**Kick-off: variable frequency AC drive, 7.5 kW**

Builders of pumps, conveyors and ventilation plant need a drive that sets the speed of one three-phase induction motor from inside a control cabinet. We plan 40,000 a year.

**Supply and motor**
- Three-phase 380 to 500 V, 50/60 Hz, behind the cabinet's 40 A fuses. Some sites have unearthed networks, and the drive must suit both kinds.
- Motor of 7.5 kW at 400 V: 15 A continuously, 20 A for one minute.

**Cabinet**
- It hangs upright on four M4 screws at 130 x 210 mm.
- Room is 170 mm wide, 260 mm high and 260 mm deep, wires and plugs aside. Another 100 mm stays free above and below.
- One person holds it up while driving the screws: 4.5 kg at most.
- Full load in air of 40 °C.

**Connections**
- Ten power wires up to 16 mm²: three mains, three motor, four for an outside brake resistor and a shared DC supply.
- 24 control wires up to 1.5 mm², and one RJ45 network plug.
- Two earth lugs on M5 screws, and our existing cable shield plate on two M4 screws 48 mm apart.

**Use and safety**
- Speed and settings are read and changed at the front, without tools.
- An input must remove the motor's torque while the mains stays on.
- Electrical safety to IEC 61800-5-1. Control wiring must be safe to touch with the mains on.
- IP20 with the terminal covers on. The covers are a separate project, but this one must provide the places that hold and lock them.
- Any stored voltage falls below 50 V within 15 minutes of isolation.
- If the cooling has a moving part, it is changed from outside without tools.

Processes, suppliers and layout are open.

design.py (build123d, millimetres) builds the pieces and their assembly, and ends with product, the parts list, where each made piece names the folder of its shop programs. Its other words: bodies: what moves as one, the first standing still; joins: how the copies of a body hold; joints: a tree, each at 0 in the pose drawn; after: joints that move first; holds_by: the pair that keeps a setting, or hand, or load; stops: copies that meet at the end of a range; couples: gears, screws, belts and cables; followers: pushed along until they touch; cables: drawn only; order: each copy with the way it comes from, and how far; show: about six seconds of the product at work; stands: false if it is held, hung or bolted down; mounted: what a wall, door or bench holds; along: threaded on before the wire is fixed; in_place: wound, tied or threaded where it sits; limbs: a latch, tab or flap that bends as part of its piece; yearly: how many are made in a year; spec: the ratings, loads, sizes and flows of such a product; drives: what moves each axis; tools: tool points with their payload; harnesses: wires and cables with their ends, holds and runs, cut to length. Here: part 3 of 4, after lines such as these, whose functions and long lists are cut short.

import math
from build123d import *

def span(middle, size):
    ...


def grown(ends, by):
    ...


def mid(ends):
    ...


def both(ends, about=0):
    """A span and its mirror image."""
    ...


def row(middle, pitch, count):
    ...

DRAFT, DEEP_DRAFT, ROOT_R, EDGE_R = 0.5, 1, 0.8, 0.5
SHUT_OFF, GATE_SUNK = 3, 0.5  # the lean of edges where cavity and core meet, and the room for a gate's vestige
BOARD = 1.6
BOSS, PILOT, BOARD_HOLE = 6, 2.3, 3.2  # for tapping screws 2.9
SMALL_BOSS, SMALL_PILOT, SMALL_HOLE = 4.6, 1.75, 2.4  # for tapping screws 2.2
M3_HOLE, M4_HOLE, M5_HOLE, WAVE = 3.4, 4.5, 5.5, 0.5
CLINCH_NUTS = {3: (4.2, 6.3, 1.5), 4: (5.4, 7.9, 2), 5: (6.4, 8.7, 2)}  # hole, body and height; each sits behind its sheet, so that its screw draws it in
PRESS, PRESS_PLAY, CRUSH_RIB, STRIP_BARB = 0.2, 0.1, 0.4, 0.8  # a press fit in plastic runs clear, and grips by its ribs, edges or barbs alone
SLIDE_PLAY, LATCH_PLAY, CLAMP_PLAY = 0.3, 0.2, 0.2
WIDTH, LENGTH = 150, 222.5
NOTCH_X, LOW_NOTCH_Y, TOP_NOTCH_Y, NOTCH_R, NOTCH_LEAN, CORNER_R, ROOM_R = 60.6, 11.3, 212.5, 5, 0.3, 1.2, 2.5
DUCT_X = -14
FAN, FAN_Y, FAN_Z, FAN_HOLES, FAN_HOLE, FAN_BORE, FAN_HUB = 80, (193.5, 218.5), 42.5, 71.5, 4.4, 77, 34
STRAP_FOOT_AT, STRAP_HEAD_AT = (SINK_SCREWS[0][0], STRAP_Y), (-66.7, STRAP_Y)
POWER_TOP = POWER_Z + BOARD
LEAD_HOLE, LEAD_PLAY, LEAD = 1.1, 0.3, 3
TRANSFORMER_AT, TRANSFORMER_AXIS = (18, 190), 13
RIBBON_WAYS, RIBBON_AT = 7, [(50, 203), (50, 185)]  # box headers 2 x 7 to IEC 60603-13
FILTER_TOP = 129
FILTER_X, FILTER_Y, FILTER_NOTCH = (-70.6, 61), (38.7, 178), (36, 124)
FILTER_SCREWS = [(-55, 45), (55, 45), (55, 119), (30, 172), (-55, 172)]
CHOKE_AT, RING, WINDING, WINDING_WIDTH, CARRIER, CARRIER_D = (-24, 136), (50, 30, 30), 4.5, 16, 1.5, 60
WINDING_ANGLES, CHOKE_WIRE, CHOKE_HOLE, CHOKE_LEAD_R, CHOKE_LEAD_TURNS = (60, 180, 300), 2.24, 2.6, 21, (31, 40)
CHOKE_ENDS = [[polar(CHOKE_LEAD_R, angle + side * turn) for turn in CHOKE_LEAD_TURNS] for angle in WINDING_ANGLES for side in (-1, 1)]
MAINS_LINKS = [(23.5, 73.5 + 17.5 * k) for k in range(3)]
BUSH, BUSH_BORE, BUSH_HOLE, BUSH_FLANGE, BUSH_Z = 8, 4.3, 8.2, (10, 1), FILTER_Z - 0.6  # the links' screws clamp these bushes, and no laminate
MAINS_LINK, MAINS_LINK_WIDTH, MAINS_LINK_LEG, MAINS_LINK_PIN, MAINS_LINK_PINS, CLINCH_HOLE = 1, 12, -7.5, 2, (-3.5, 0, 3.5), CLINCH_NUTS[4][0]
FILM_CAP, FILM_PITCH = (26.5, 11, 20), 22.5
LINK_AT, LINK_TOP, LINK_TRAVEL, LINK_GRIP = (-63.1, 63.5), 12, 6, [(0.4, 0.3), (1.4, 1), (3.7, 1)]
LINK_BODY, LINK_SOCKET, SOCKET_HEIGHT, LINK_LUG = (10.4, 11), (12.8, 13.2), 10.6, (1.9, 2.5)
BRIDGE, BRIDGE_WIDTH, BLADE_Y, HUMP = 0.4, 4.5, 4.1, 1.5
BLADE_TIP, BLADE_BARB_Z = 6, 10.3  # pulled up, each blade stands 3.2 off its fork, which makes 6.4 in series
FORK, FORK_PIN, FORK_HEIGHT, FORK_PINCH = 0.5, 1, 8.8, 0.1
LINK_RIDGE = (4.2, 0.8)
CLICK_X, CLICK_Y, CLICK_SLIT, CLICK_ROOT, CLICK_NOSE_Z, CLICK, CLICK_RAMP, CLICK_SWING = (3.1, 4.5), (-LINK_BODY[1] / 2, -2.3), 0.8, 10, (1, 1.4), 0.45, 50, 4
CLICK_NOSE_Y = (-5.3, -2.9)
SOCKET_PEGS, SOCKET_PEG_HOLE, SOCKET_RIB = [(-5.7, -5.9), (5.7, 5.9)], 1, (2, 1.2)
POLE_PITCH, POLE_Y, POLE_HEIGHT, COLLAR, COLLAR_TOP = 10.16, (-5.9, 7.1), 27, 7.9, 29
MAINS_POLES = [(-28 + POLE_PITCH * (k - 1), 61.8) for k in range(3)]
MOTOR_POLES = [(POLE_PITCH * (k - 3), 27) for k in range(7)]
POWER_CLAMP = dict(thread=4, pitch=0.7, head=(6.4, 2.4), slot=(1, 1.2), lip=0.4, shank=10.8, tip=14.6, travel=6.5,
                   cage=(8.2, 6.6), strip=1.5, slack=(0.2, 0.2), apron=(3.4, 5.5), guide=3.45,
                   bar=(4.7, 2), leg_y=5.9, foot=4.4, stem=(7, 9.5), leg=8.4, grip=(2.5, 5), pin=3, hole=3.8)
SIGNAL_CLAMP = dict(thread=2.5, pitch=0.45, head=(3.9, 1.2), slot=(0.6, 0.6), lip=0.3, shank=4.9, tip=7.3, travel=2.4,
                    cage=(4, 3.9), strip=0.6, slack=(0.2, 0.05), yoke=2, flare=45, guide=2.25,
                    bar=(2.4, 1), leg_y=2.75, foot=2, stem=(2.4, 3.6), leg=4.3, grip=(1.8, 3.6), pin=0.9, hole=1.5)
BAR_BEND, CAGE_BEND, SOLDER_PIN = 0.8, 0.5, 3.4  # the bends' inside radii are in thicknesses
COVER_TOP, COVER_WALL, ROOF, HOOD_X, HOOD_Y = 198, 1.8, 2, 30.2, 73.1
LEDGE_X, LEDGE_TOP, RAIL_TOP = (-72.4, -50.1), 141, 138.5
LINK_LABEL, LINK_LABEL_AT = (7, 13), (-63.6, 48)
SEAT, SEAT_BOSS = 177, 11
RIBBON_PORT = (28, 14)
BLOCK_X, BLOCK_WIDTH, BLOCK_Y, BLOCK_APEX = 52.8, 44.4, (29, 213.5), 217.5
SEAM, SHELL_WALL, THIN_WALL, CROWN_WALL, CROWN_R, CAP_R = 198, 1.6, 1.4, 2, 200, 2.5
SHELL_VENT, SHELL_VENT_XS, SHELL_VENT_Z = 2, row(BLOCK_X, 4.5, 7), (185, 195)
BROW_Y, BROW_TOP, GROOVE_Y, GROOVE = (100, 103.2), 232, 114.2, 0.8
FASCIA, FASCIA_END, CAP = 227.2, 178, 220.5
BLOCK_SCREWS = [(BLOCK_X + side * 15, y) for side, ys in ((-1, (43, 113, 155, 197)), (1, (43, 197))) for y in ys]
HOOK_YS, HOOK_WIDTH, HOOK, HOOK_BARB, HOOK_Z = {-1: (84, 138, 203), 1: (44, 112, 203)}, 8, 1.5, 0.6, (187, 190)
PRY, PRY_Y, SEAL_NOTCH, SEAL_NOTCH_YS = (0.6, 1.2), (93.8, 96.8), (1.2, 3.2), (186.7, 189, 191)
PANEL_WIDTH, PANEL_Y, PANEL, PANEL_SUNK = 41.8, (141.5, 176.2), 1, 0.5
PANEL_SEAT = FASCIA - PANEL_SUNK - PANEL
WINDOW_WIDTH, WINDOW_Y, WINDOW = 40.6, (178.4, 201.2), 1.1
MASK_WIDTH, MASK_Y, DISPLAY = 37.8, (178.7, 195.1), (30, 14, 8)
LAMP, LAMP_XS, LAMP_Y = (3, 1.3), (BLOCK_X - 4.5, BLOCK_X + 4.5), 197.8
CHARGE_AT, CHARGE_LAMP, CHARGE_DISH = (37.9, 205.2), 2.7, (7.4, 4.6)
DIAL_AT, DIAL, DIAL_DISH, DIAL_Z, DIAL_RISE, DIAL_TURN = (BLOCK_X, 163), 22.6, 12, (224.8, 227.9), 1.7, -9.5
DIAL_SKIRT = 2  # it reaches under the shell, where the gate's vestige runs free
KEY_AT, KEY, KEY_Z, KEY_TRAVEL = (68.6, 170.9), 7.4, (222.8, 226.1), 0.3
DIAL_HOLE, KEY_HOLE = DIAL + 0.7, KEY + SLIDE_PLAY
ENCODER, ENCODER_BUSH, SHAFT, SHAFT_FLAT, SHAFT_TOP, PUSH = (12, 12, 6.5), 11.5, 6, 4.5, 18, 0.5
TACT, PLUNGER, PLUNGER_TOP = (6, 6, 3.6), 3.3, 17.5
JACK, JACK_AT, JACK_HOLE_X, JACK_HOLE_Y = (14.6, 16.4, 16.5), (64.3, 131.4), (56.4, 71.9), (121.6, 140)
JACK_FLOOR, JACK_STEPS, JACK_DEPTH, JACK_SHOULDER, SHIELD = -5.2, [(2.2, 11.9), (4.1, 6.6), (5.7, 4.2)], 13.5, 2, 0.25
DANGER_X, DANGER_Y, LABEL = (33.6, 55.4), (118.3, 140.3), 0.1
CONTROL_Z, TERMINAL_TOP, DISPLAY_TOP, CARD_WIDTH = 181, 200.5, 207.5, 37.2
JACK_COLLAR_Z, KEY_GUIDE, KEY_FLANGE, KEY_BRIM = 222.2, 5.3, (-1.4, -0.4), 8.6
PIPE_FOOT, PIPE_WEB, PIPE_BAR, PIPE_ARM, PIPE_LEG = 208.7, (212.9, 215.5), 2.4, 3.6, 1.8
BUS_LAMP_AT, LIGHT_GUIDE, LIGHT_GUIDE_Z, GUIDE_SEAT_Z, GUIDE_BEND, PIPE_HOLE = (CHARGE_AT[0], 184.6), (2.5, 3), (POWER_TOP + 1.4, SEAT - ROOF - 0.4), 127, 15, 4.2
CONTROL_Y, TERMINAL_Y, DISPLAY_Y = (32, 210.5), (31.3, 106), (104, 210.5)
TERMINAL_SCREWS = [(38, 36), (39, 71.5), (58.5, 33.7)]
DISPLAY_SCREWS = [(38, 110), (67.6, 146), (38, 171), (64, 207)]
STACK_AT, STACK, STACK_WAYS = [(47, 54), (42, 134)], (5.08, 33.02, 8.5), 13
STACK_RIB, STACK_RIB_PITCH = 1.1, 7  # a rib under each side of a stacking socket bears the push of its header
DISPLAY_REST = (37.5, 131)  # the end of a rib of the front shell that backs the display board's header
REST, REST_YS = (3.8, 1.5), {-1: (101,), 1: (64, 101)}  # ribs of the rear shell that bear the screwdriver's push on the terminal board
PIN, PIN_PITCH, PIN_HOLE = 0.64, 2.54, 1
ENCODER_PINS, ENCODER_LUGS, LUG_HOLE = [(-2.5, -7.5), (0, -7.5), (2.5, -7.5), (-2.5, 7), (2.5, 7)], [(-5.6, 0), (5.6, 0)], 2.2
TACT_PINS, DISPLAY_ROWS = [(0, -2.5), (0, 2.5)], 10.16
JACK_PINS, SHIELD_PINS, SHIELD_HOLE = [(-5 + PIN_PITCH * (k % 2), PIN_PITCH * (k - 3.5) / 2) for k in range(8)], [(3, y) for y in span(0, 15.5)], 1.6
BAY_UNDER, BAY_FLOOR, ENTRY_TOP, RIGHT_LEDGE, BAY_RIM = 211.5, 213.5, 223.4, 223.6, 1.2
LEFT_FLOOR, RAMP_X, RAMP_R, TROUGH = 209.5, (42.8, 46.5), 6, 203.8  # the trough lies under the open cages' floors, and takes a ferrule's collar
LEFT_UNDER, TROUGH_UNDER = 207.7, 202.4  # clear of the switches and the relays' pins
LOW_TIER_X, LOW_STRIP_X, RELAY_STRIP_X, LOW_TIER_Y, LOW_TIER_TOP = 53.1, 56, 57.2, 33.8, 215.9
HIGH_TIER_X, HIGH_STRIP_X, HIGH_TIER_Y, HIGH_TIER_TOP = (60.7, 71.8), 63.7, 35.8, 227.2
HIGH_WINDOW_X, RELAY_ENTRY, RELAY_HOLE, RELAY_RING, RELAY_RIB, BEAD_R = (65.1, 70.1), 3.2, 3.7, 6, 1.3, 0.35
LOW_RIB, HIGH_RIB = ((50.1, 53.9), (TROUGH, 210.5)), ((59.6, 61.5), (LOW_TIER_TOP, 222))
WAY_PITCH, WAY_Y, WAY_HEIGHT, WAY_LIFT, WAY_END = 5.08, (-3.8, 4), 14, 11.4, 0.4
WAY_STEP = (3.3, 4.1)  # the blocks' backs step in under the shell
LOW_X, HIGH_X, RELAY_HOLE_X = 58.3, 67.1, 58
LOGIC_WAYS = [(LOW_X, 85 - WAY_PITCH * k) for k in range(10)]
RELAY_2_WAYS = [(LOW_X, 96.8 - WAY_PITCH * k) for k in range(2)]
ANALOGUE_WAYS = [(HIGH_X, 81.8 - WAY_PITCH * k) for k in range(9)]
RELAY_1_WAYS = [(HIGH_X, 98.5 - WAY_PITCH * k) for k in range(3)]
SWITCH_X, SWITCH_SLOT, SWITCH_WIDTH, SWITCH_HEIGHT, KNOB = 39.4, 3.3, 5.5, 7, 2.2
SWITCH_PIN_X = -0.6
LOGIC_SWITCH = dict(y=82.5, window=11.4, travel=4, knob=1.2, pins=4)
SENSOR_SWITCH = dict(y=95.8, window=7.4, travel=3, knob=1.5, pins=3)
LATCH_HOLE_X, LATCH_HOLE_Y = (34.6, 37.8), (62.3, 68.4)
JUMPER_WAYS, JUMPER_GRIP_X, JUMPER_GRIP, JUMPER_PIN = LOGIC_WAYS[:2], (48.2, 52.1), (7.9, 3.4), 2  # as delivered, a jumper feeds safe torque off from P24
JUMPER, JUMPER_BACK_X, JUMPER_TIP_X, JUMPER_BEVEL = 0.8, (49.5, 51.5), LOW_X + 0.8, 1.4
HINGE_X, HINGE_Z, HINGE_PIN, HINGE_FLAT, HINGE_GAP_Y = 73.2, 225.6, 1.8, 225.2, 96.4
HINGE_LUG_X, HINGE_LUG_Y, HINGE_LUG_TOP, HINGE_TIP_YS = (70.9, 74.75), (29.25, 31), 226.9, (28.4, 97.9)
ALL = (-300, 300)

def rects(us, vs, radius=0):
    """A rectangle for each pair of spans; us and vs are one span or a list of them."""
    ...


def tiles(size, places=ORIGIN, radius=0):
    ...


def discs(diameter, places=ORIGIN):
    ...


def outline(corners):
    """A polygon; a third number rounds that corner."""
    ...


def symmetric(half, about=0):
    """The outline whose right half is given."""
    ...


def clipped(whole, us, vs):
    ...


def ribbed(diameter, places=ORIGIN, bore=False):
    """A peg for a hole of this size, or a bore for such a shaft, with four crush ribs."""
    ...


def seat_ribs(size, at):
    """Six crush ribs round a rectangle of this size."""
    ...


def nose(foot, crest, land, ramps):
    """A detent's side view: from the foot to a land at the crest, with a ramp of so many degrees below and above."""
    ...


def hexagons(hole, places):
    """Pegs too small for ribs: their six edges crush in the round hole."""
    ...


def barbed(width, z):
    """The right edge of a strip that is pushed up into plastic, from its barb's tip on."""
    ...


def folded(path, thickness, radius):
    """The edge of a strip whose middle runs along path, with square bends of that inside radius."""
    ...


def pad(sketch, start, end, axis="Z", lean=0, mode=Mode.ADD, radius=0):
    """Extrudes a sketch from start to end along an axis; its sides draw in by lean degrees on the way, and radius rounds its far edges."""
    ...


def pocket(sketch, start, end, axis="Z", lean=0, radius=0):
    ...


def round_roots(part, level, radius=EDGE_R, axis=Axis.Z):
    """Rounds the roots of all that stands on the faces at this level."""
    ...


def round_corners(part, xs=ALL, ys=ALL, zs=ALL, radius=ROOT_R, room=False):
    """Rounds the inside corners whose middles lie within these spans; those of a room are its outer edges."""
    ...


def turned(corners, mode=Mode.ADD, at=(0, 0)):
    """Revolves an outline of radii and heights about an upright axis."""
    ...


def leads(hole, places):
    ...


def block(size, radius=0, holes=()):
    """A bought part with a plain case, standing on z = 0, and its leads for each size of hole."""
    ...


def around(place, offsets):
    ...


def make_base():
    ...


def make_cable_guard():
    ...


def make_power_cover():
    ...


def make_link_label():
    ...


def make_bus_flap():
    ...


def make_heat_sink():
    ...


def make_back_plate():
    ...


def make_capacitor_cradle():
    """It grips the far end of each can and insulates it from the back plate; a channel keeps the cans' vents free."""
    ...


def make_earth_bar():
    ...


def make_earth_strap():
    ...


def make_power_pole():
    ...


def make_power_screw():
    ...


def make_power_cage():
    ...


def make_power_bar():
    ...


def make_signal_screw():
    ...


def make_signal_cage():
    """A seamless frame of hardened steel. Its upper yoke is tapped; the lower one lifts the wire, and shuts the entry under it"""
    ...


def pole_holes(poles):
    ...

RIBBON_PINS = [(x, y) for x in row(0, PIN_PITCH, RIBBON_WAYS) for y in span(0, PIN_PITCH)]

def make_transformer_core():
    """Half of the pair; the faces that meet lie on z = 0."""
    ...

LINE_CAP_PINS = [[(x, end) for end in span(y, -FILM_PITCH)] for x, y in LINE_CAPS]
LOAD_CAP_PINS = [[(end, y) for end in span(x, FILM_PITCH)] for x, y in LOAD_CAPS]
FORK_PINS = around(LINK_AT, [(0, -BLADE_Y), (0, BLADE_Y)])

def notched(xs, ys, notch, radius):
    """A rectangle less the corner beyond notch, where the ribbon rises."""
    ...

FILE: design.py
def make_filter_board():
    with BuildPart() as part:
        pad(notched(FILTER_X, FILTER_Y, FILTER_NOTCH, 1), 0, BOARD)
        for holes in (discs(BOARD_HOLE, [*FILTER_SCREWS, STRAP_HEAD_AT]), discs(BUSH_HOLE, MAINS_LINKS), *pole_holes(MAINS_POLES),
                      discs(FORK_PIN + LEAD_PLAY, FORK_PINS), discs(SOCKET_PEG_HOLE, around(LINK_AT, SOCKET_PEGS)), discs(LEAD_HOLE, sum(LINE_CAP_PINS + LOAD_CAP_PINS, [])),
                      discs(CHOKE_HOLE, around(CHOKE_AT, sum(CHOKE_ENDS, [])))):
            pocket(holes, 0, BOARD)
    return part.part


def make_filter_capacitor():
    return block(FILM_CAP, 0.8, [(LEAD_HOLE, [(x, 0) for x in span(0, FILM_PITCH)])])


def mains_link_strip():
    level = BUSH_Z - POWER_TOP - MAINS_LINK / 2
    return [(MAINS_LINK_WIDTH / 2, level), (MAINS_LINK_LEG, level), (MAINS_LINK_LEG, 0)], MAINS_LINK, MAINS_LINK


def make_mains_link():
    top = BUSH_Z - POWER_TOP
    with BuildPart() as part:
        pad(folded(*mains_link_strip()), *span(0, MAINS_LINK_WIDTH), "Y")
        pad(rects(span(MAINS_LINK_LEG, MAINS_LINK), [span(y, MAINS_LINK_PIN) for y in MAINS_LINK_PINS]), 0, -SOLDER_PIN)
        pocket(discs(CLINCH_HOLE), top - MAINS_LINK, top)  # for a clinch nut M4
    return part.part


def make_link_bush():
    (flange, height), foot = BUSH_FLANGE, BUSH_Z - FILTER_TOP
    with BuildPart() as part:
        turned([(BUSH_BORE / 2, foot), (BUSH / 2, foot), (BUSH / 2, 0), (flange / 2, 0), (flange / 2, height), (BUSH_BORE / 2, height)])
    return part.part


def ring_section(cover=0):
    """The choke ring's section, with so much wound over it."""
    return Plane.XZ * rects(grown((RING[1] / 2, RING[0] / 2), cover), grown((0, RING[2]), cover), 1.5 + cover)


def make_choke_core():
    with BuildPart() as part:
        revolve(ring_section(), Axis.Z)
    return part.part


def make_choke_winding():
    """One phase, in two layers on its third of the coated ring; both ends run on underneath and down through the board"""
    ends, reach = Plane.XZ * rects(span(CHOKE_LEAD_R, 2 * CHOKE_WIRE), (-WINDING, CHOKE_WIRE - WINDING), 0.7), CHOKE_LEAD_TURNS[1] + 4
    with BuildPart() as part:
        revolve(ring_section(WINDING).rotate(Axis.Z, -90), Axis.Z, 180)
        pad(rects(ALL, span(0, WINDING_WIDTH)), *ALL, mode=Mode.INTERSECT)
        revolve(ends.rotate(Axis.Z, -reach), Axis.Z, 2 * reach)
        revolve(ring_section(), Axis.Z, mode=Mode.SUBTRACT)
        pad(discs(CHOKE_WIRE, [polar(CHOKE_LEAD_R, side * turn) for side in (-1, 1) for turn in CHOKE_LEAD_TURNS]), -WINDING, -WINDING - CARRIER - SOLDER_PIN)
    return part.part


def make_choke_carrier():
    seat, top, reach = CARRIER + WINDING, CARRIER + 2 * WINDING + RING[2], RING[1] / 2 - 0.75
    web = [(CARRIER_D / 2 - 1, -CARRIER / 2), (CARRIER_D / 2 - 1, CARRIER / 2), (CARRIER / 2 / math.tan(math.radians(60)), CARRIER / 2, CARRIER)]
    star = [(*tuple(Vector(x, y).rotate(Axis.Z, turn))[:2], *rest) for turn in (0, 120, 240) for x, y, *rest in web]
    with BuildPart() as part:
        pad(discs(CARRIER_D), 0, CARRIER)
        pad(outline(star), CARRIER, top, lean=DRAFT)
        turned([(reach, top), (reach + 0.3, seat, EDGE_R), (CARRIER_D, seat), (CARRIER_D, top)], Mode.SUBTRACT)
        round_roots(part, CARRIER)
        pocket(discs(CHOKE_HOLE, sum(CHOKE_ENDS, [])), 0, CARRIER)  # the holes only guide the leads
    return part.part


def lug_slots(mode=Mode.SUBTRACT):
    """The carrier's lugs rise in them"""
    pad(rects(both((LINK_BODY[0] / 2, LINK_SOCKET[0] / 2)), span(0, LINK_LUG[0] + SLIDE_PLAY)), LINK_LUG[1] + LINK_TRAVEL, 0, lean=-SHUT_OFF, mode=mode)

def make_link_socket():
    half, land = LINK_BODY[0] / 2, grown((CLICK_NOSE_Z[1], CLICK_NOSE_Z[0] + LINK_TRAVEL), -CLICK)
    with BuildPart() as part:
        pad(tiles(LINK_SOCKET), 0, SOCKET_HEIGHT, lean=DRAFT)
        for mouth in (0, SOCKET_HEIGHT):
            pocket(tiles([size + SLIDE_PLAY for size in LINK_BODY]), mouth, SOCKET_HEIGHT / 2, lean=DRAFT)
        lug_slots()
        pad(hexagons(SOCKET_PEG_HOLE, SOCKET_PEGS), 0, -BOARD - 0.6)
        for side in (-1, 1):
            pad(nose(side * (half + SLIDE_PLAY), side * (half - CLICK), land, 2 * [CLICK_RAMP]), CLICK_Y[0] - SLIDE_PLAY, CLICK_Y[1], "Y")
        # Two ribs reach under the cover's ledge and take the pull on the link
        pad(rects(span(0, SOCKET_RIB[0]), both((LINK_SOCKET[1] / 2 - 0.5, LINK_SOCKET[1] / 2 + SOCKET_RIB[1]))),
            0, LEDGE_TOP - COVER_WALL - SLIDE_PLAY - FILTER_TOP, lean=DRAFT)
    return part.part


def link_rooms(mode=Mode.SUBTRACT):
    """The channel between the carrier's legs and between its fingers, and the slit that parts these; all three widen toward the board"""
    slit, half = (CLICK_Y[1], CLICK_Y[1] + CLICK_SLIT), LINK_BODY[1] / 2
    for width, ys in ((2 * LINK_GRIP[-1][0], (mid(slit), half)), (2 * CLICK_X[0], (-half, mid(slit))), (LINK_BODY[0], slit)):
        pad(rects(span(0, width), ys), CLICK_ROOT, 0, lean=-SHUT_OFF, mode=mode)


def make_link_carrier():
    top, hump_y = LINK_TOP - BRIDGE, BLADE_Y - HUMP / 2
    ridge = top + LINK_RIDGE[1]
    with BuildPart() as part:
        pad(tiles(LINK_BODY), 0, ridge, lean=DRAFT)
        pocket(rects(ALL, both((LINK_RIDGE[0] / 2, LINK_BODY[1]))), top, ridge)
        pad(tiles((LINK_SOCKET[0] - 0.4, LINK_LUG[0])), 0, LINK_LUG[1])
        link_rooms()
        pocket(rects(ALL, (ALL[0], CLICK_Y[1])), 0, SLIDE_PLAY)
        pocket(rects(both((CLICK_X[1] + 0.1, LINK_BODY[0])), (ALL[0], CLICK_Y[1] + SLIDE_PLAY)), 0, ridge, lean=-DRAFT)
        for side in (-1, 1):
            pad(nose(side * CLICK_X[1], side * LINK_BODY[0] / 2, CLICK_NOSE_Z, 2 * [CLICK_RAMP]), *CLICK_NOSE_Y, "Y")
        pocket(tiles((BRIDGE_WIDTH + PRESS_PLAY, HUMP + BRIDGE), [(0, -hump_y), (0, hump_y)]), 0, top)
        for side in (-1, 1):  # two slots take the pliers that pull it
            pocket(outline([(side * x, way * y) for way in (-1, 1) for x, y in LINK_GRIP[::way]]), 0, ridge)
    return part.part


def bridge_strip():
    crest, dip = LINK_TOP - BRIDGE / 2, LINK_TOP - 2 - BRIDGE / 2
    half = [(BLADE_Y - HUMP, dip), (BLADE_Y - HUMP, crest), (BLADE_Y, crest)]
    return [(-BLADE_Y, BLADE_TIP), *((-y, z) for y, z in reversed(half)), *half, (BLADE_Y, BLADE_TIP)], BRIDGE, 0.35


def make_link_bridge():
    with BuildPart() as part:
        pad(folded(*bridge_strip()), *span(0, BRIDGE_WIDTH), "X")
        for ys in both(span(BLADE_Y, BRIDGE)):
            pad(symmetric(barbed(BRIDGE_WIDTH, BLADE_BARB_Z)), *ys, "Y")
    return part.part


def fork_half():
    """A tuning-fork contact whose lips close on one of the bridge's blades"""
    lip, throat, back, top = BRIDGE / 2 - FORK_PINCH, 0.5, 1.3, FORK_HEIGHT
    return [(FORK_PIN / 2, -BOARD - 1.5), (FORK_PIN / 2, 0), (back, 0), (back, top), (throat, top), (lip, top - 0.5), (lip, top - 0.9), (throat, top - 1.4), (throat, 1)]


def make_link_fork():
    with BuildPart() as part:
        pad(symmetric(fork_half()), *span(0, FORK), "X")
    return part.part


# ---------------------------------------------------------------- control block

BLOCK_SIDES = span(BLOCK_X, BLOCK_WIDTH)
HOOK_X = BLOCK_WIDTH / 2 - SHELL_WALL - 0.15
DISPLAY_AT, MODE_LAMP_X = (BLOCK_X, mid(MASK_Y)), (MASK_WIDTH + DISPLAY[0]) / 4
MODE_LAMPS = around(DISPLAY_AT, [(-MODE_LAMP_X, y) for y in row(0, 5, 3)] + [(MODE_LAMP_X, y) for y in row(0, 7, 2)])


def block_plan(inset=0, corner=0):
    (left, right), (low, top) = grown(BLOCK_SIDES, -inset), grown(BLOCK_Y, -inset)
    with BuildSketch() as sketch:
        with BuildLine():
            Polyline((left, top), (left, low), (right, low), (right, top))
            ThreePointArc((right, top), (BLOCK_X, BLOCK_APEX - inset), (left, top))
        make_face()
        fillet(sketch.vertices().group_by(Axis.Y)[-1], corner or CAP_R - inset)
    return sketch.sketch


def crowned(profile):
    """A side view (y, z on the middle line), swept across the block along the fascia's crown."""
    axis = Axis((BLOCK_X, 0, FASCIA - CROWN_R), (0, 1, 0))
    with BuildPart() as part:
        revolve((Plane.YZ.offset(BLOCK_X) * profile).rotate(axis, -10), axis, 20)
    return part.part


def crowned_block(plan, crest):
    """Stands on the seam and ends in a crowned face with round edges; crest is that face's side view."""
    with BuildPart() as part:
        add(crowned(outline([(0, SEAM - 1), (0, crest[0][1]), *crest, (LENGTH, SEAM - 1)])))
        pad(plan, SEAM, BROW_TOP + 1, lean=DRAFT, mode=Mode.INTERSECT)
        walls = part.faces().filter_by(lambda face: abs(face.normal_at().Z) < 0.1)
        fillet(walls.edges().filter_by(lambda edge: edge.bounding_box().min.Z > SEAM + 1), EDGE_R)
    return part.part


def skin(sketch, under, top):
    """The crowned layer between two heights, inside the sketch."""
    with BuildPart() as part:
        add(crowned(rects(ALL, (under, top))))
        pad(sketch, SEAM, BROW_TOP + 5, mode=Mode.INTERSECT)
    return part.part


def ways_y(ways, margin=0):
    return grown((ways[-1][1], ways[0][1]), WAY_PITCH / 2 + margin)


def rests(play=0):
    places = [(BLOCK_X + side * (BLOCK_WIDTH - SHELL_WALL - REST[0]) / 2, y) for side, ys in REST_YS.items() for y in ys]
    return tiles([size + 2 * play for size in REST], places, play)


def make_rear_shell():
    floor = SEAT + SHELL_WALL
    vents = rects([span(x, SHELL_VENT) for x in SHELL_VENT_XS], SHELL_VENT_Z)
    with BuildPart() as part:
        pad(block_plan(), SEAM, SEAT, lean=DRAFT)
        pocket(block_plan(SHELL_WALL), SEAM, floor, lean=DRAFT, radius=0.6)
        # Board bosses and rests, openings for ribbon and light pipe, hook windows and vents
        pad(rests(), SEAM, floor, lean=-DRAFT)
        pad(clipped(rests(), span(BLOCK_X, 2 * HOOK_X), ALL), SEAM, TERMINAL_TOP - BOARD, lean=DRAFT)
        pad(tiles((STACK_RIB, STACK[1]), [(rib, y) for x, y in STACK_AT for rib in span(x, STACK_RIB_PITCH)]), CONTROL_Z, floor, lean=-DRAFT)
        pad(discs(BOSS, BLOCK_SCREWS), CONTROL_Z, floor, lean=-DRAFT)
        pocket(discs(BOARD_HOLE, BLOCK_SCREWS), CONTROL_Z, SEAT, lean=-DRAFT)
        pocket(tiles(RIBBON_PORT, RIBBON_AT[1:], 2), SEAT, floor)
        pocket(discs(PIPE_HOLE, [CHARGE_AT]), SEAT, floor)
        for side, ys in HOOK_YS.items():
            pocket(rects([span(y, HOOK_WIDTH + 0.4) for y in ys], grown(HOOK_Z, LATCH_PLAY)), BLOCK_X, BLOCK_X + side * BLOCK_WIDTH / 2, "X")
        pocket(vents, BLOCK_Y[0], BLOCK_APEX, "Y")
    return part.part


def front_room():
    """The hollow of the front shell, with the bosses and ribs that stand in it left out"""
    left, right, wall, under = *grown(BLOCK_SIDES, 1), THIN_WALL, SEAM - 1
    brow, step = BROW_Y[0] + SHELL_WALL, FASCIA_END - SHELL_WALL
    fascia, panel, window, cap = FASCIA - CROWN_WALL, PANEL_SEAT - wall, CAP - WINDOW - wall, CAP - CROWN_WALL
    low_x, high_x = LOW_TIER_X + wall - 0.1, HIGH_TIER_X[0] + wall - 0.1
    with BuildPart() as bosses:
        for places, board in ((TERMINAL_SCREWS, TERMINAL_TOP), (DISPLAY_SCREWS, DISPLAY_TOP)):
            pad(discs(SMALL_BOSS, places), board, BROW_TOP, lean=-DRAFT)
            pocket(discs(SMALL_PILOT, places), board, BROW_TOP, lean=DRAFT)
        x, y = TERMINAL_SCREWS[-1]
        pad(rects(span(x, wall), (BLOCK_Y[0], y - SMALL_PILOT)), TERMINAL_TOP + 1, BROW_TOP, lean=-DRAFT)
        pad(rects((left, DISPLAY_REST[0]), span(DISPLAY_REST[1], wall)), DISPLAY_TOP, BROW_TOP, lean=-DRAFT)
    with BuildPart() as room:
        add(crowned(outline([(brow - 0.3, under), (brow, BROW_TOP - SHELL_WALL), (BROW_Y[1] - 0.4, BROW_TOP - SHELL_WALL),
                             (GROOVE_Y - wall, fascia), (PANEL_Y[0] - 2, fascia), (PANEL_Y[0] - 1, panel), (step - 0.2, panel), (step, window),
                             (WINDOW_Y[1], window), (WINDOW_Y[1] + 2, cap), (LENGTH, cap), (LENGTH, under)])))
        pad(outline([(left, under), (left, LEFT_UNDER), (RAMP_X[0] - 0.4, LEFT_UNDER), (RAMP_X[1] - 1, TROUGH_UNDER, RAMP_R + wall),
                     (low_x, TROUGH_UNDER), (low_x + 0.1, BAY_FLOOR - wall), (high_x, BAY_FLOOR - wall), (high_x + 0.1, RIGHT_LEDGE - wall),
                     (right, RIGHT_LEDGE - wall), (right, under)]), BLOCK_Y[0], brow + 1, "Y")
        pad(rects((low_x + 0.1, high_x + 0.2), (ways_y(LOGIC_WAYS, WAY_END + 0.15)[0], brow + 1)), TERMINAL_TOP + WAY_HEIGHT + 0.15, BAY_UNDER, lean=-DRAFT)
        pad(rects((high_x + 0.1, HIGH_X + WAY_STEP[0] + 0.2), (HIGH_TIER_Y + wall, brow + 1)),
            TERMINAL_TOP + WAY_HEIGHT + WAY_LIFT + 0.15, RIGHT_LEDGE - 2, lean=-DRAFT)
        pad(block_plan(SHELL_WALL, CORNER_R), SEAM, BROW_TOP, lean=DRAFT, mode=Mode.INTERSECT)
        for xs, ys in (((left, RAMP_X[0]), (0, step - 1)), ((HIGH_TIER_X[1], right), (0, step - 1)), (ALL, (FASCIA_END, LENGTH))):
            round_corners(room, xs, ys, (SEAM + 1, BROW_TOP), room=True)
        pocket(tiles((2 * HOOK, HOOK_WIDTH), [(BLOCK_X + side * HOOK_X, y) for side, ys in HOOK_YS.items() for y in ys]), SEAM, BROW_TOP, lean=-DRAFT)
        pocket(rects((JACK_HOLE_X[0] - wall, right), grown(JACK_HOLE_Y, wall)), JACK_COLLAR_Z, BROW_TOP, lean=-DRAFT)
        pocket(rects((KEY_AT[0] - KEY_GUIDE, right), (KEY_AT[1] - KEY_GUIDE, FASCIA_END), 5), KEY_Z[0], BROW_TOP, lean=-DRAFT)
        pocket(discs(SMALL_BOSS, [CHARGE_AT]), PIPE_WEB[1], CAP, lean=-DRAFT)
        add(bosses.part, mode=Mode.SUBTRACT)
    return room.part


def bay_entries(mode=Mode.SUBTRACT):
    """The wires' ways to the terminals and the slot by the hinge; all are open to the back. The ways' edges lean for the mould's shut-offs"""
    pad(rects((HIGH_TIER_X[1] + 0.2, HINGE_X - 0.1), (HINGE_GAP_Y, BROW_Y[0] - 0.2)), RIGHT_LEDGE, RIGHT_LEDGE - 2, mode=mode)
    pad(rects((LOW_TIER_X - 0.05, LOW_TIER_X + SHELL_WALL), [ways_y(LOGIC_WAYS), *(span(y - 0.2, RELAY_ENTRY) for _, y in RELAY_2_WAYS)]),
        BAY_UNDER, TROUGH_UNDER, lean=-SHUT_OFF, mode=mode)
    low, top = ways_y(ANALOGUE_WAYS)
    pad(rects((HIGH_TIER_X[0] - 0.05, HIGH_TIER_X[0] + SHELL_WALL), [(low - 0.6, top), *(span(y - 0.2, RELAY_ENTRY - 0.2) for _, y in RELAY_1_WAYS)]),
        ENTRY_TOP, BAY_UNDER, lean=-SHUT_OFF, mode=mode)


def make_front_shell():
    left, right, under, brow = *grown(BLOCK_SIDES, 1), SEAM - 1, BROW_Y[0] + 0.8
    logic_y, analogue_y = ways_y(LOGIC_WAYS), ways_y(ANALOGUE_WAYS)
    switch_ys = [span(switch["y"], switch["window"]) for switch in (LOGIC_SWITCH, SENSOR_SWITCH)]
    with BuildPart() as part:
        # The stepped terminal bay, then brow, fascia and cap
        pad(outline([(left, under), (left, LEFT_FLOOR - 1), (BLOCK_SIDES[0] + BAY_RIM - 0.1, LEFT_FLOOR - 1), (BLOCK_SIDES[0] + BAY_RIM, LEFT_FLOOR),
                     (RAMP_X[0], LEFT_FLOOR, 2), (RAMP_X[1], TROUGH, RAMP_R), (LOW_TIER_X - 0.1, TROUGH), (LOW_TIER_X, BAY_FLOOR),
                     (HIGH_TIER_X[0] - 0.1, BAY_FLOOR), (HIGH_TIER_X[0], RIGHT_LEDGE), (right, RIGHT_LEDGE), (right, under)]), BLOCK_Y[0] - 1, brow, "Y")
        pad(rects((BLOCK_SIDES[1] - BAY_RIM, right), (BLOCK_Y[0] - 1, HINGE_GAP_Y)), RIGHT_LEDGE, RIGHT_LEDGE + BAY_RIM)
        pad(block_plan(), SEAM, BROW_TOP + 1, lean=DRAFT, mode=Mode.INTERSECT)
        add(crowned_block(rects(BLOCK_SIDES, (BROW_Y[0] - 0.3, DANGER_Y[0]), 1),
                          [(BROW_Y[1], BROW_TOP, 1.5), (GROOVE_Y - 0.3, FASCIA - GROOVE), (LENGTH, FASCIA - GROOVE)]))
        add(crowned_block(symmetric([(BLOCK_WIDTH / 2, GROOVE_Y), (BLOCK_WIDTH / 2, FASCIA_END + 0.2, 1.6)], BLOCK_X), [(LENGTH, FASCIA)]))
        add(crowned_block(clipped(block_plan(), ALL, (PANEL_Y[0], LENGTH)), [(LENGTH, CAP)]))

        # Legend strips and the frames round terminals and switches
        pad(rects((LOW_TIER_X, LOW_STRIP_X), (LOW_TIER_Y, brow)), BAY_FLOOR, LOW_TIER_TOP + 0.2)
        pad(rects((LOW_STRIP_X, RELAY_STRIP_X), (logic_y[1], brow)), BAY_FLOOR, LOW_TIER_TOP + 0.5)
        pad(rects((LOW_TIER_X, LOW_STRIP_X + 2), (LOW_TIER_Y - 1.1, logic_y[0])), BAY_FLOOR, BAY_FLOOR + 1)
        pad(rects((LOW_TIER_X, HIGH_TIER_X[0] + 0.5), (analogue_y[1] + 0.2, brow)), BAY_FLOOR, LOW_TIER_TOP)
        pad(rects(HIGH_TIER_X, (HIGH_TIER_Y, brow)), RIGHT_LEDGE, HIGH_TIER_TOP, lean=DRAFT)
        pad(rects((HIGH_TIER_X[0] + 0.1, HIGH_STRIP_X), (HIGH_TIER_Y + 0.5, brow)), HIGH_TIER_TOP, HIGH_TIER_TOP + 0.5)
        pad(rects(grown(HIGH_WINDOW_X, 0.7), (analogue_y[1] - 0.4, analogue_y[1] + 0.5)), HIGH_TIER_TOP, HIGH_TIER_TOP + 0.7, radius=BEAD_R)
        pad(discs(RELAY_RING, RELAY_1_WAYS), HIGH_TIER_TOP, HIGH_TIER_TOP + 0.9, radius=2 * BEAD_R)
        pad(rects(span(SWITCH_X, SWITCH_WIDTH), [grown(y, 1) for y in switch_ys]), LEFT_FLOOR - 0.5, LEFT_FLOOR + 0.6, radius=BEAD_R)
        for ways, (xs, zs) in ((RELAY_2_WAYS, LOW_RIB), (RELAY_1_WAYS, HIGH_RIB)):
            pad(rects(xs, [span(y - WAY_PITCH / 2 - 0.2, RELAY_RIB) for _, y in ways[:2]], 0.6), *zs, lean=DRAFT, radius=BEAD_R)

        # Hinge pins of the terminal door
        pad(rects(HINGE_LUG_X, HINGE_LUG_Y), RIGHT_LEDGE, HINGE_LUG_TOP, lean=DRAFT, radius=EDGE_R)
        pin = discs(HINGE_PIN, [(HINGE_X, HINGE_Z)])
        pad(pin, HINGE_TIP_YS[0], mid(HINGE_LUG_Y), "Y")
        pad(clipped(pin, ALL, (HINGE_FLAT, BROW_TOP)), HINGE_TIP_YS[1], brow, "Y")  # flat underneath
        add(front_room(), mode=Mode.SUBTRACT)

        # Openings of the bay: screws from the front, wires from the left
        x, y, end = HIGH_TIER_X[0] - 0.1, logic_y[1], logic_y[0] - WAY_END - 0.15
        pocket(outline([(LOW_STRIP_X, end), (x, end), (x, y, 1.6), (LOW_STRIP_X, y)]), BAY_UNDER, LOW_TIER_TOP + 1)
        pocket(rects(HIGH_WINDOW_X, (analogue_y[0] - 1.1, analogue_y[1] - 0.4)), RIGHT_LEDGE, HIGH_TIER_TOP + 1)
        pocket(discs(RELAY_HOLE, [(RELAY_HOLE_X, y) for _, y in RELAY_2_WAYS]), BAY_FLOOR, LOW_TIER_TOP + 1)
        pocket(clipped(discs(RELAY_HOLE, RELAY_1_WAYS), ALL, (0, BROW_Y[0] - 0.1)), RIGHT_LEDGE, HIGH_TIER_TOP + 1)
        bay_entries()
        pocket(rects(span(SWITCH_X, SWITCH_SLOT), switch_ys), LEFT_UNDER, LEFT_FLOOR + 1)
        pocket(rects(LATCH_HOLE_X, LATCH_HOLE_Y), LEFT_UNDER, LEFT_FLOOR)

        # Fascia and cap: seats for panel and window with room for their gates, openings for the controls
        add(skin(rects(span(BLOCK_X, PANEL_WIDTH + 0.2), (PANEL_Y[0] - GATE_SUNK, PANEL_Y[1] + 0.1), 1.2), PANEL_SEAT, FASCIA + 1), mode=Mode.SUBTRACT)
        add(skin(rects(span(BLOCK_X, WINDOW_WIDTH + 0.5), (WINDOW_Y[0] - 0.25, WINDOW_Y[1] + GATE_SUNK), 0.5), CAP - WINDOW, CAP + 1), mode=Mode.SUBTRACT)
        pocket(rects(JACK_HOLE_X, JACK_HOLE_Y, 0.9), JACK_COLLAR_Z, FASCIA, lean=-DRAFT)
        pocket(discs(DIAL_HOLE, [DIAL_AT]), KEY_Z[0], FASCIA)
        pocket(discs(KEY_HOLE, [KEY_AT]), KEY_Z[0], FASCIA)
        pocket(rects(span(BLOCK_X, MASK_WIDTH + 0.4), grown(MASK_Y, 0.2)), CAP - 4, CAP)
        pocket(tiles([size + SLIDE_PLAY for size in LAMP], [(x, LAMP_Y) for x in LAMP_XS]), CAP - 4, CAP)
        for z, size in ((CAP, CHARGE_DISH), (CAP - 1.6, (2, 2))):
            with BuildSketch(Plane.XY.offset(z)), Locations(CHARGE_AT):
                Ellipse(size[0] / 2, size[1] / 2)
        loft(mode=Mode.SUBTRACT)
        pocket(discs(CHARGE_LAMP, [CHARGE_AT]), CAP, PIPE_WEB[1])
        (start, foot, end), floor = SEAL_NOTCH_YS, CAP - SEAL_NOTCH[1]
        for xs in both((left, BLOCK_SIDES[0] + SEAL_NOTCH[0]), BLOCK_X):
            pocket(outline([(start, CAP), (start, floor), (foot, floor), (end, CAP)]), *xs, "X")
        pocket(rects(both((left, BLOCK_SIDES[0] + PRY[0]), BLOCK_X), PRY_Y), SEAM, SEAM + PRY[1])

        # Snap hooks into the rear shell. The right ones are square and are pressed in through their windows; the hood hides the left ones,
        # whose sloping backs let go under a pull
        for side, ys in HOOK_YS.items():
            back = [(HOOK_BARB, HOOK_Z[1]), (0, HOOK_Z[1])] if side > 0 else [(0, HOOK_Z[1] + LATCH_PLAY)]
            hook = [(-HOOK, SEAM), (0.1 - HOOK, HOOK_Z[0]), (-0.2, HOOK_Z[0]), (HOOK_BARB, HOOK_Z[1] - 0.6), *back, (0, SEAM)]
            for y in ys:
                pad(outline([(BLOCK_X + side * (HOOK_X + x), z) for x, z in hook]), *span(y, HOOK_WIDTH), "Y")
    return part.part


def make_keypad_panel():
    with BuildPart() as part:
        add(skin(rects(span(BLOCK_X, PANEL_WIDTH), PANEL_Y, 1.1), PANEL_SEAT, FASCIA - PANEL_SUNK))
        pocket(discs(DIAL_HOLE, [DIAL_AT]), SEAM, FASCIA)
        pocket(discs(KEY_HOLE, [KEY_AT]), SEAM, FASCIA)
    return part.part


def make_display_window():
    return skin(rects(span(BLOCK_X, WINDOW_WIDTH), WINDOW_Y, 0.5), CAP - WINDOW, CAP)


def make_danger_label():
    return skin(rects(DANGER_X, DANGER_Y, 0.8), FASCIA, FASCIA + LABEL)


def make_display_mask():
    """A black frame that keeps the light of the digits and of the five mode lamps apart."""
    top, seat = CAP - WINDOW - 1.1, tiles([size + PRESS_PLAY for size in DISPLAY], [DISPLAY_AT])
    with BuildPart() as part:
        pad(rects(span(BLOCK_X, MASK_WIDTH), MASK_Y), DISPLAY_TOP, top, lean=DRAFT)
        pocket(seat, DISPLAY_TOP, DISPLAY_TOP + 3)
        pocket(seat, DISPLAY_TOP + 3, top, lean=-DRAFT)
        pad(seat_ribs(DISPLAY, DISPLAY_AT), DISPLAY_TOP, DISPLAY_TOP + 2.5)
        pocket(tiles((1.7, 3.4), MODE_LAMPS), DISPLAY_TOP, top, lean=DRAFT)
    return part.part


def make_light_pipe():
    foot, web, arm = PIPE_FOOT, PIPE_WEB, span(CHARGE_AT[0], PIPE_ARM)
    lamps = tiles(LAMP, [(x, LAMP_Y) for x in LAMP_XS])
    with BuildPart() as part:
        pad(rects((arm[0], LAMP_XS[1] + 2), span(LAMP_Y, PIPE_BAR)), *web)
        pad(rects(arm, (LAMP_Y, CHARGE_AT[1] + PIPE_ARM / 2)), *web)
        pad(lamps, web[1], CAP - WINDOW - 0.3, lean=DRAFT)
        pad(hexagons(CHARGE_LAMP, [CHARGE_AT]), web[1], CAP - 2)
        pad(lamps, web[0], foot, lean=DRAFT)
        pad(discs(PIPE_LEG, [(CHARGE_AT[0], LAMP_Y + 2), (BLOCK_X, LAMP_Y)]), web[0], DISPLAY_TOP, lean=DRAFT)  # legs
        pad(discs(PIPE_ARM - 0.2, [CHARGE_AT]), web[0], SEAT - ROOF + 0.2, lean=DRAFT)  # through the block to the light guide
    return part.part


def flatted(section, play=0):
    """Cut to the encoder shaft's flat: 6 round, 4.5 over the flat."""
    return clipped(section, ALL, (-SHAFT, SHAFT_FLAT - SHAFT / 2 + play))


def make_dial():
    rim, dish, edge = DIAL / 2, DIAL_DISH / 2, DIAL_Z[1] - DIAL_Z[0]
    crest, hollow, wall, ribs, hub = edge + DIAL_RISE, 0.9, 1.3, 8, SHAFT / 2 + 1.3
    shaft_top, seat = DISPLAY_TOP + SHAFT_TOP - DIAL_Z[0], 2.9
    slope = math.degrees(math.atan2(DIAL_RISE, rim - dish))
    on_slope = Pos((rim + dish) / 2, 0, (edge + crest) / 2 - 0.08) * Rot(0, slope, 0)
    sector = 360 / ribs
    with BuildPart() as part:
        with BuildSketch(Plane.XZ) as section:
            with BuildLine():
                Polyline((dish, crest), (rim - 0.1, edge), (rim, -DIAL_SKIRT), (rim - wall, -DIAL_SKIRT), (rim - wall - 0.1, edge - wall + 0.3),
                         (dish, crest - wall), (hub, crest - wall - 0.5), (hub - 0.1, shaft_top - 5), (0, shaft_top - 5), (0, crest - hollow))
                TangentArc((0, crest - hollow), (dish, crest), tangent=(1, 0))
            make_face()
            fillet(section.vertices().sort_by_distance((rim, edge, 0))[0], 0.5)
            fillet(section.vertices().sort_by_distance((rim - wall, edge - wall, 0))[0], ROOT_R)
        revolve(axis=Axis.Z)
        pocket(flatted(discs(SHAFT + SLIDE_PLAY), SLIDE_PLAY / 2), shaft_top - 5, shaft_top - seat)
        pocket(flatted(ribbed(SHAFT, bore=True)), shaft_top - seat, shaft_top)
        pocket(flatted(discs(SHAFT - 1.4), -0.7), shaft_top, crest - wall - 1)
        # Eight grip ribs, with two pips between each pair
        with PolarLocations(0, ribs, sector / 2), Locations(on_slope * Pos(-0.2, 0, 0)):
            Cylinder(0.4, rim - dish - 0.6, rotation=(0, 90, 0))
        for turn in (-sector / 5, sector / 5):
            with PolarLocations(0, ribs, turn), Locations(on_slope):
                Sphere(0.55)
    return part.part


def make_escape_key():
    height, (foot, collar), dome = KEY_Z[1] - KEY_Z[0], KEY_FLANGE, 0.8
    with BuildPart() as part:
        with BuildSketch(Plane.XZ):
            with BuildLine():
                Polyline((0, height + dome), (0, foot), (KEY_BRIM / 2, foot), (KEY_BRIM / 2, collar), (KEY / 2, collar), (KEY / 2 - 0.04, height))
                TangentArc((0, height + dome), (KEY / 2 - 0.04, height), tangent=(1, 0))
            make_face()
        revolve(axis=Axis.Z)
        pocket(ribbed(PLUNGER, bore=True), foot, DISPLAY_TOP + PLUNGER_TOP - KEY_Z[0])
        pocket(rects((ALL[0], GATE_SUNK - KEY_BRIM / 2), ALL), foot, collar)  # a flat for the gate
    return part.part


def card(length, *holes):
    """A board of the control block"""
    with BuildPart() as part:
        pad(rects(span(BLOCK_X, CARD_WIDTH), length, 1), 0, BOARD)
        for sketch in holes:
            pocket(sketch, 0, BOARD)
    return part.part


STACK_PINS = [(x, y) for x in span(0, PIN_PITCH) for y in row(0, PIN_PITCH, STACK_WAYS)]
DISPLAY_PINS = [(-side * x, side * DISPLAY_ROWS / 2) for side in (-1, 1) for x in row(0, PIN_PITCH, 6)]
LOW_WAYS, HIGH_WAYS = LOGIC_WAYS + RELAY_2_WAYS, ANALOGUE_WAYS + RELAY_1_WAYS
BAR_PINS = around((SIGNAL_CLAMP["leg_y"], 0), LOW_WAYS + HIGH_WAYS)


def switch_pins(switch, at=(0, 0)):
    return [(at[0] + SWITCH_PIN_X, y) for y in row(at[1], PIN_PITCH, switch["pins"])]


def make_control_board():
    pins = [*around(RIBBON_AT[1], RIBBON_PINS), *(pin for at in STACK_AT for pin in around(at, STACK_PINS))]
    return card(CONTROL_Y, discs(BOARD_HOLE, BLOCK_SCREWS), discs(PIN_HOLE, pins), discs(PIPE_HOLE, [CHARGE_AT]), rests(0.6))


def make_terminal_board():
    pins = [*around(STACK_AT[0], STACK_PINS), *(pin for switch in (LOGIC_SWITCH, SENSOR_SWITCH) for pin in switch_pins(switch, (SWITCH_X, switch["y"])))]
    return card(TERMINAL_Y, discs(SMALL_HOLE, TERMINAL_SCREWS), discs(SIGNAL_CLAMP["hole"], BAR_PINS), discs(PIN_HOLE, pins))


def make_display_board():
    pins = [pin for at, pins in ((STACK_AT[1], STACK_PINS), (DISPLAY_AT, DISPLAY_PINS), (DIAL_AT, ENCODER_PINS), (KEY_AT, TACT_PINS), (JACK_AT, JACK_PINS))
            for pin in around(at, pins)]
    return card(DISPLAY_Y, discs(SMALL_HOLE, DISPLAY_SCREWS), discs(PIN_HOLE, pins), discs(LUG_HOLE, around(DIAL_AT, ENCODER_LUGS)),
                discs(SHIELD_HOLE, around(JACK_AT, SHIELD_PINS)), discs(PIPE_HOLE, [CHARGE_AT]))


def make_encoder():
    with BuildPart() as part:
        pad(tiles(ENCODER, radius=1), 0, ENCODER[2])
        pad(tiles((7, 16.4)), 0, 1.5)
        leads(PIN_HOLE, ENCODER_PINS)
        leads(LUG_HOLE, ENCODER_LUGS)
        pad(discs(SHAFT + 1.4), ENCODER[2], ENCODER_BUSH)
        pocket(discs(SHAFT + 0.06), 3, ENCODER_BUSH)
        pocket(discs(9.4), 3 - PUSH, 4)
    return part.part


def make_encoder_shaft():
    with BuildPart() as part:
        pad(discs(9), 3, 4)
        pad(discs(SHAFT), 4, SHAFT_TOP - 5.3)
        pad(flatted(discs(SHAFT)), SHAFT_TOP - 5.3, SHAFT_TOP)
    return part.part


def make_key_switch():
    with BuildPart() as part:
        pad(tiles(TACT), 0, TACT[2])
        leads(PIN_HOLE, TACT_PINS)
        pocket(discs(PLUNGER + 0.1), 1, TACT[2])
        pocket(discs(4.8), 1 - KEY_TRAVEL, 1.6)
    return part.part


def make_key_plunger():
    with BuildPart() as part:
        pad(discs(4.6), 1, 1.6)
        pad(discs(PLUNGER), 1.6, PLUNGER_TOP)
    return part.part


def switch_case(switch):
    """The slider stands at the +y end of its room."""
    room = switch["window"] + 1
    with BuildPart() as part:
        pad(tiles((SWITCH_WIDTH, room + 1.2)), 0, SWITCH_HEIGHT)
        leads(PIN_HOLE, switch_pins(switch))
        pocket(tiles((SWITCH_SLOT + 1, room)), SWITCH_HEIGHT - 3, SWITCH_HEIGHT - 1)
        pocket(tiles((SWITCH_SLOT - 0.4, room)), SWITCH_HEIGHT - 1, SWITCH_HEIGHT)
    return part.part


def switch_slider(switch):
    length, middle = switch["window"] + 1 - switch["travel"], [(0, switch["travel"] / 2)]
    with BuildPart() as part:
        pad(tiles((SWITCH_SLOT + 0.9, length), middle), SWITCH_HEIGHT - 2.95, SWITCH_HEIGHT - 1.05)
        pad(tiles((SWITCH_SLOT - 0.6, length), middle), SWITCH_HEIGHT - 1.05, SWITCH_HEIGHT - 0.1)
        pad(tiles((SWITCH_SLOT - 0.6, 2.2), [(0, switch["knob"])], 0.4), SWITCH_HEIGHT - 0.1, SWITCH_HEIGHT + KNOB)
        pocket(discs(0.9, [(0, switch["knob"])]), SWITCH_HEIGHT + KNOB, SWITCH_HEIGHT + KNOB - 0.3)
    return part.part


def make_logic_switch():
    return switch_case(LOGIC_SWITCH)

def make_logic_slider():
    return switch_slider(LOGIC_SWITCH)


def make_sensor_switch():
    return switch_case(SENSOR_SWITCH)


def make_sensor_slider():
    return switch_slider(SENSOR_SWITCH)


def make_display():
    return block(DISPLAY, 0, [(PIN_HOLE, DISPLAY_PINS)])


def jack_mouth(start, end):
    for reach, width in JACK_STEPS:
        pocket(rects((JACK_FLOOR, reach), span(0, width)), start, end)


def make_network_socket():
    """RJ45 to IEC 60603-7; the plug's latch lies toward +x and snaps behind two shoulders."""
    face, floor = JACK[2] - SHIELD, JACK[2] - JACK_DEPTH
    with BuildPart() as part:
        pad(tiles([size - 2 * SHIELD for size in JACK]), 0, face)
        leads(PIN_HOLE, JACK_PINS)
        jack_mouth(floor, face)
        pocket(rects((0, JACK_STEPS[2][0]), span(0, JACK_STEPS[1][1])), floor, face - JACK_SHOULDER)
        contact = outline([(JACK_FLOOR + x, face - depth) for x, depth in ((-0.1, 2), (-0.1, 3), (2.2, 10), (2.5, 10))])
        for y in row(0, 1.02, len(JACK_PINS)):
            pad(contact, *span(y, 0.45), "Y")
    return part.part


def make_socket_shield():
    with BuildPart() as part:
        pad(tiles(JACK, radius=0.4), 0, JACK[2], radius=0.3)
        pocket(tiles([size - 2 * SHIELD for size in JACK]), 0, JACK[2] - SHIELD)
        jack_mouth(0, JACK[2])
        leads(SHIELD_HOLE, SHIELD_PINS)
    return part.part


def make_stacking_socket():
    with BuildPart() as part:
        pad(tiles(STACK), 0, STACK[2])
        leads(PIN_HOLE, STACK_PINS)
        pocket(tiles((PIN, PIN), STACK_PINS), 2, STACK[2])
    return part.part


def stacking_header(board_top):
    """It hangs from a front board; z = 0 is the control board's face."""
    gap = board_top - CONTROL_Z - 2 * BOARD
    with BuildPart() as part:
        pad(tiles(STACK), gap - 2.5, gap)
        pad(tiles(STACK), STACK[2] + 1, STACK[2] + 3.5)
        pad(tiles((PIN, PIN), STACK_PINS), 3, gap + BOARD + 0.8)
    return part.part


def make_terminal_header():
    return stacking_header(TERMINAL_TOP)


def make_display_header():
    return stacking_header(DISPLAY_TOP)


# ---------------------------------------------------------------- standard parts

PAN_HEADS = {2.2: (4.2, 1.8), 2.5: (4.8, 2.1), 2.9: (5.5, 2.4), 3: (5.6, 2.4), 4: (8, 3.1), 5: (9.5, 3.7)}


def make_pan_screw(diameter, length):
    (head, height), radius = PAN_HEADS[diameter], diameter / 2
    tip, point = (0.1 * diameter, 0.8 * diameter) if diameter % 1 else (0.38 * diameter, 0.12 * diameter)
    with BuildPart() as part:
        turned([(0, -length), (tip, -length), (radius, point - length), (radius, 0), (head / 2, 0), (head / 2, 0.45 * height), (0.3 * head, height), (0, height)])
        for recess in ((0.5 * head, 0.12 * head), (0.12 * head, 0.5 * head)):
            pocket(tiles(recess), 0.45 * height, height)
    return part.part


def make_ring(bore, outside, thickness):
    with BuildPart() as part:
        pad(discs(outside), 0, thickness)
        pocket(discs(bore), 0, thickness)
    return part.part


def make_clinch_nut(thread):
    hole, body, height = CLINCH_NUTS[thread]
    with BuildPart() as part:
        turned([(thread / 2, -0.9), (hole / 2, -0.9), (hole / 2, 0), (body / 2, 0), (body / 2, height), (thread / 2, height)])
    return part.part


# ---------------------------------------------------------------- assembly

POLES = [(*place, FILTER_TOP) for place in MAINS_POLES] + [(*place, POWER_TOP) for place in MOTOR_POLES]
POWER_TIPS = [(x, y, z + POWER_CLAMP["tip"]) for x, y, z in POLES]
SIGNAL_TIPS = [(x, y, TERMINAL_TOP + SIGNAL_CLAMP["tip"] + WAY_LIFT * (x == HIGH_X)) for x, y in LOW_WAYS + HIGH_WAYS]
JUMPER_Z = TERMINAL_TOP + SIGNAL_CLAMP["tip"] - SIGNAL_CLAMP["bar"][1]
RISEN = dict.fromkeys(SIGNAL_TIPS[:len(JUMPER_WAYS)], SIGNAL_CLAMP["travel"] + SIGNAL_CLAMP["slack"][0] - JUMPER)  # the cages that are shut on the jumper
CONTROL_TOP, RING_Z = CONTROL_Z + BOARD, FILTER_TOP + CARRIER + WINDING
OVER, WIRE_LEFT = Rot(180, 0, 0), Rot(0, 0, -90)


def copies(piece, places, z, turn=Rot(0, 0, 0)):
    return [Pos(x, y, z) * turn * piece for x, y in places]


if __name__ == "__main__":
    pole, power_bar, power_cage, power_screw = make_power_pole(), make_power_bar(), make_power_cage(), make_power_screw()
    signal_cage, signal_screw, core_half, phase_winding = make_signal_cage(), make_signal_screw(), make_transformer_core(), make_choke_winding()
    m3, m4, spring_washer, small_nut, clinch_nut = make_pan_screw(3, 6), make_pan_screw(4, 8), make_ring(4.3, 9, WAVE), make_clinch_nut(3), make_clinch_nut(4)
    board_screw, card_screw, film_capacitor = make_pan_screw(2.9, 9.5), make_pan_screw(2.2, 8), make_filter_capacitor()
    fan_place = Pos(DUCT_X, FAN_Y[0], FAN_Z) * Rot(-90, 0, 0)
    coil_place = Pos(*TRANSFORMER_AT, POWER_TOP + TRANSFORMER_AXIS) * Rot(90, 0, 0)
    link_place = Pos(*LINK_AT, FILTER_TOP)
    jumper_place = Pos(0, mid(ways_y(JUMPER_WAYS)), JUMPER_Z)
    assembly = Compound(children=[
        Location() * make_base(),  # Base-1
        Location() * make_cable_guard(),  # Cable guard-1
        Location() * make_power_cover(),  # Power cover-1
        Pos(*LINK_LABEL_AT, LEDGE_TOP - 0.5) * make_link_label(),  # Link label-1
        Pos(0, 0, POWER_TOP + COLLAR_TOP) * make_bus_flap(),  # Bus flap-1
        Location() * make_heat_sink(),  # Heat sink-1
        Location() * make_back_plate(),  # Back plate-1
        Location() * make_capacitor_cradle(),  # Capacitor cradle-1
        Location() * make_earth_bar(),  # Earth bar-1
        Location() * make_earth_strap(),  # Earth strap-1
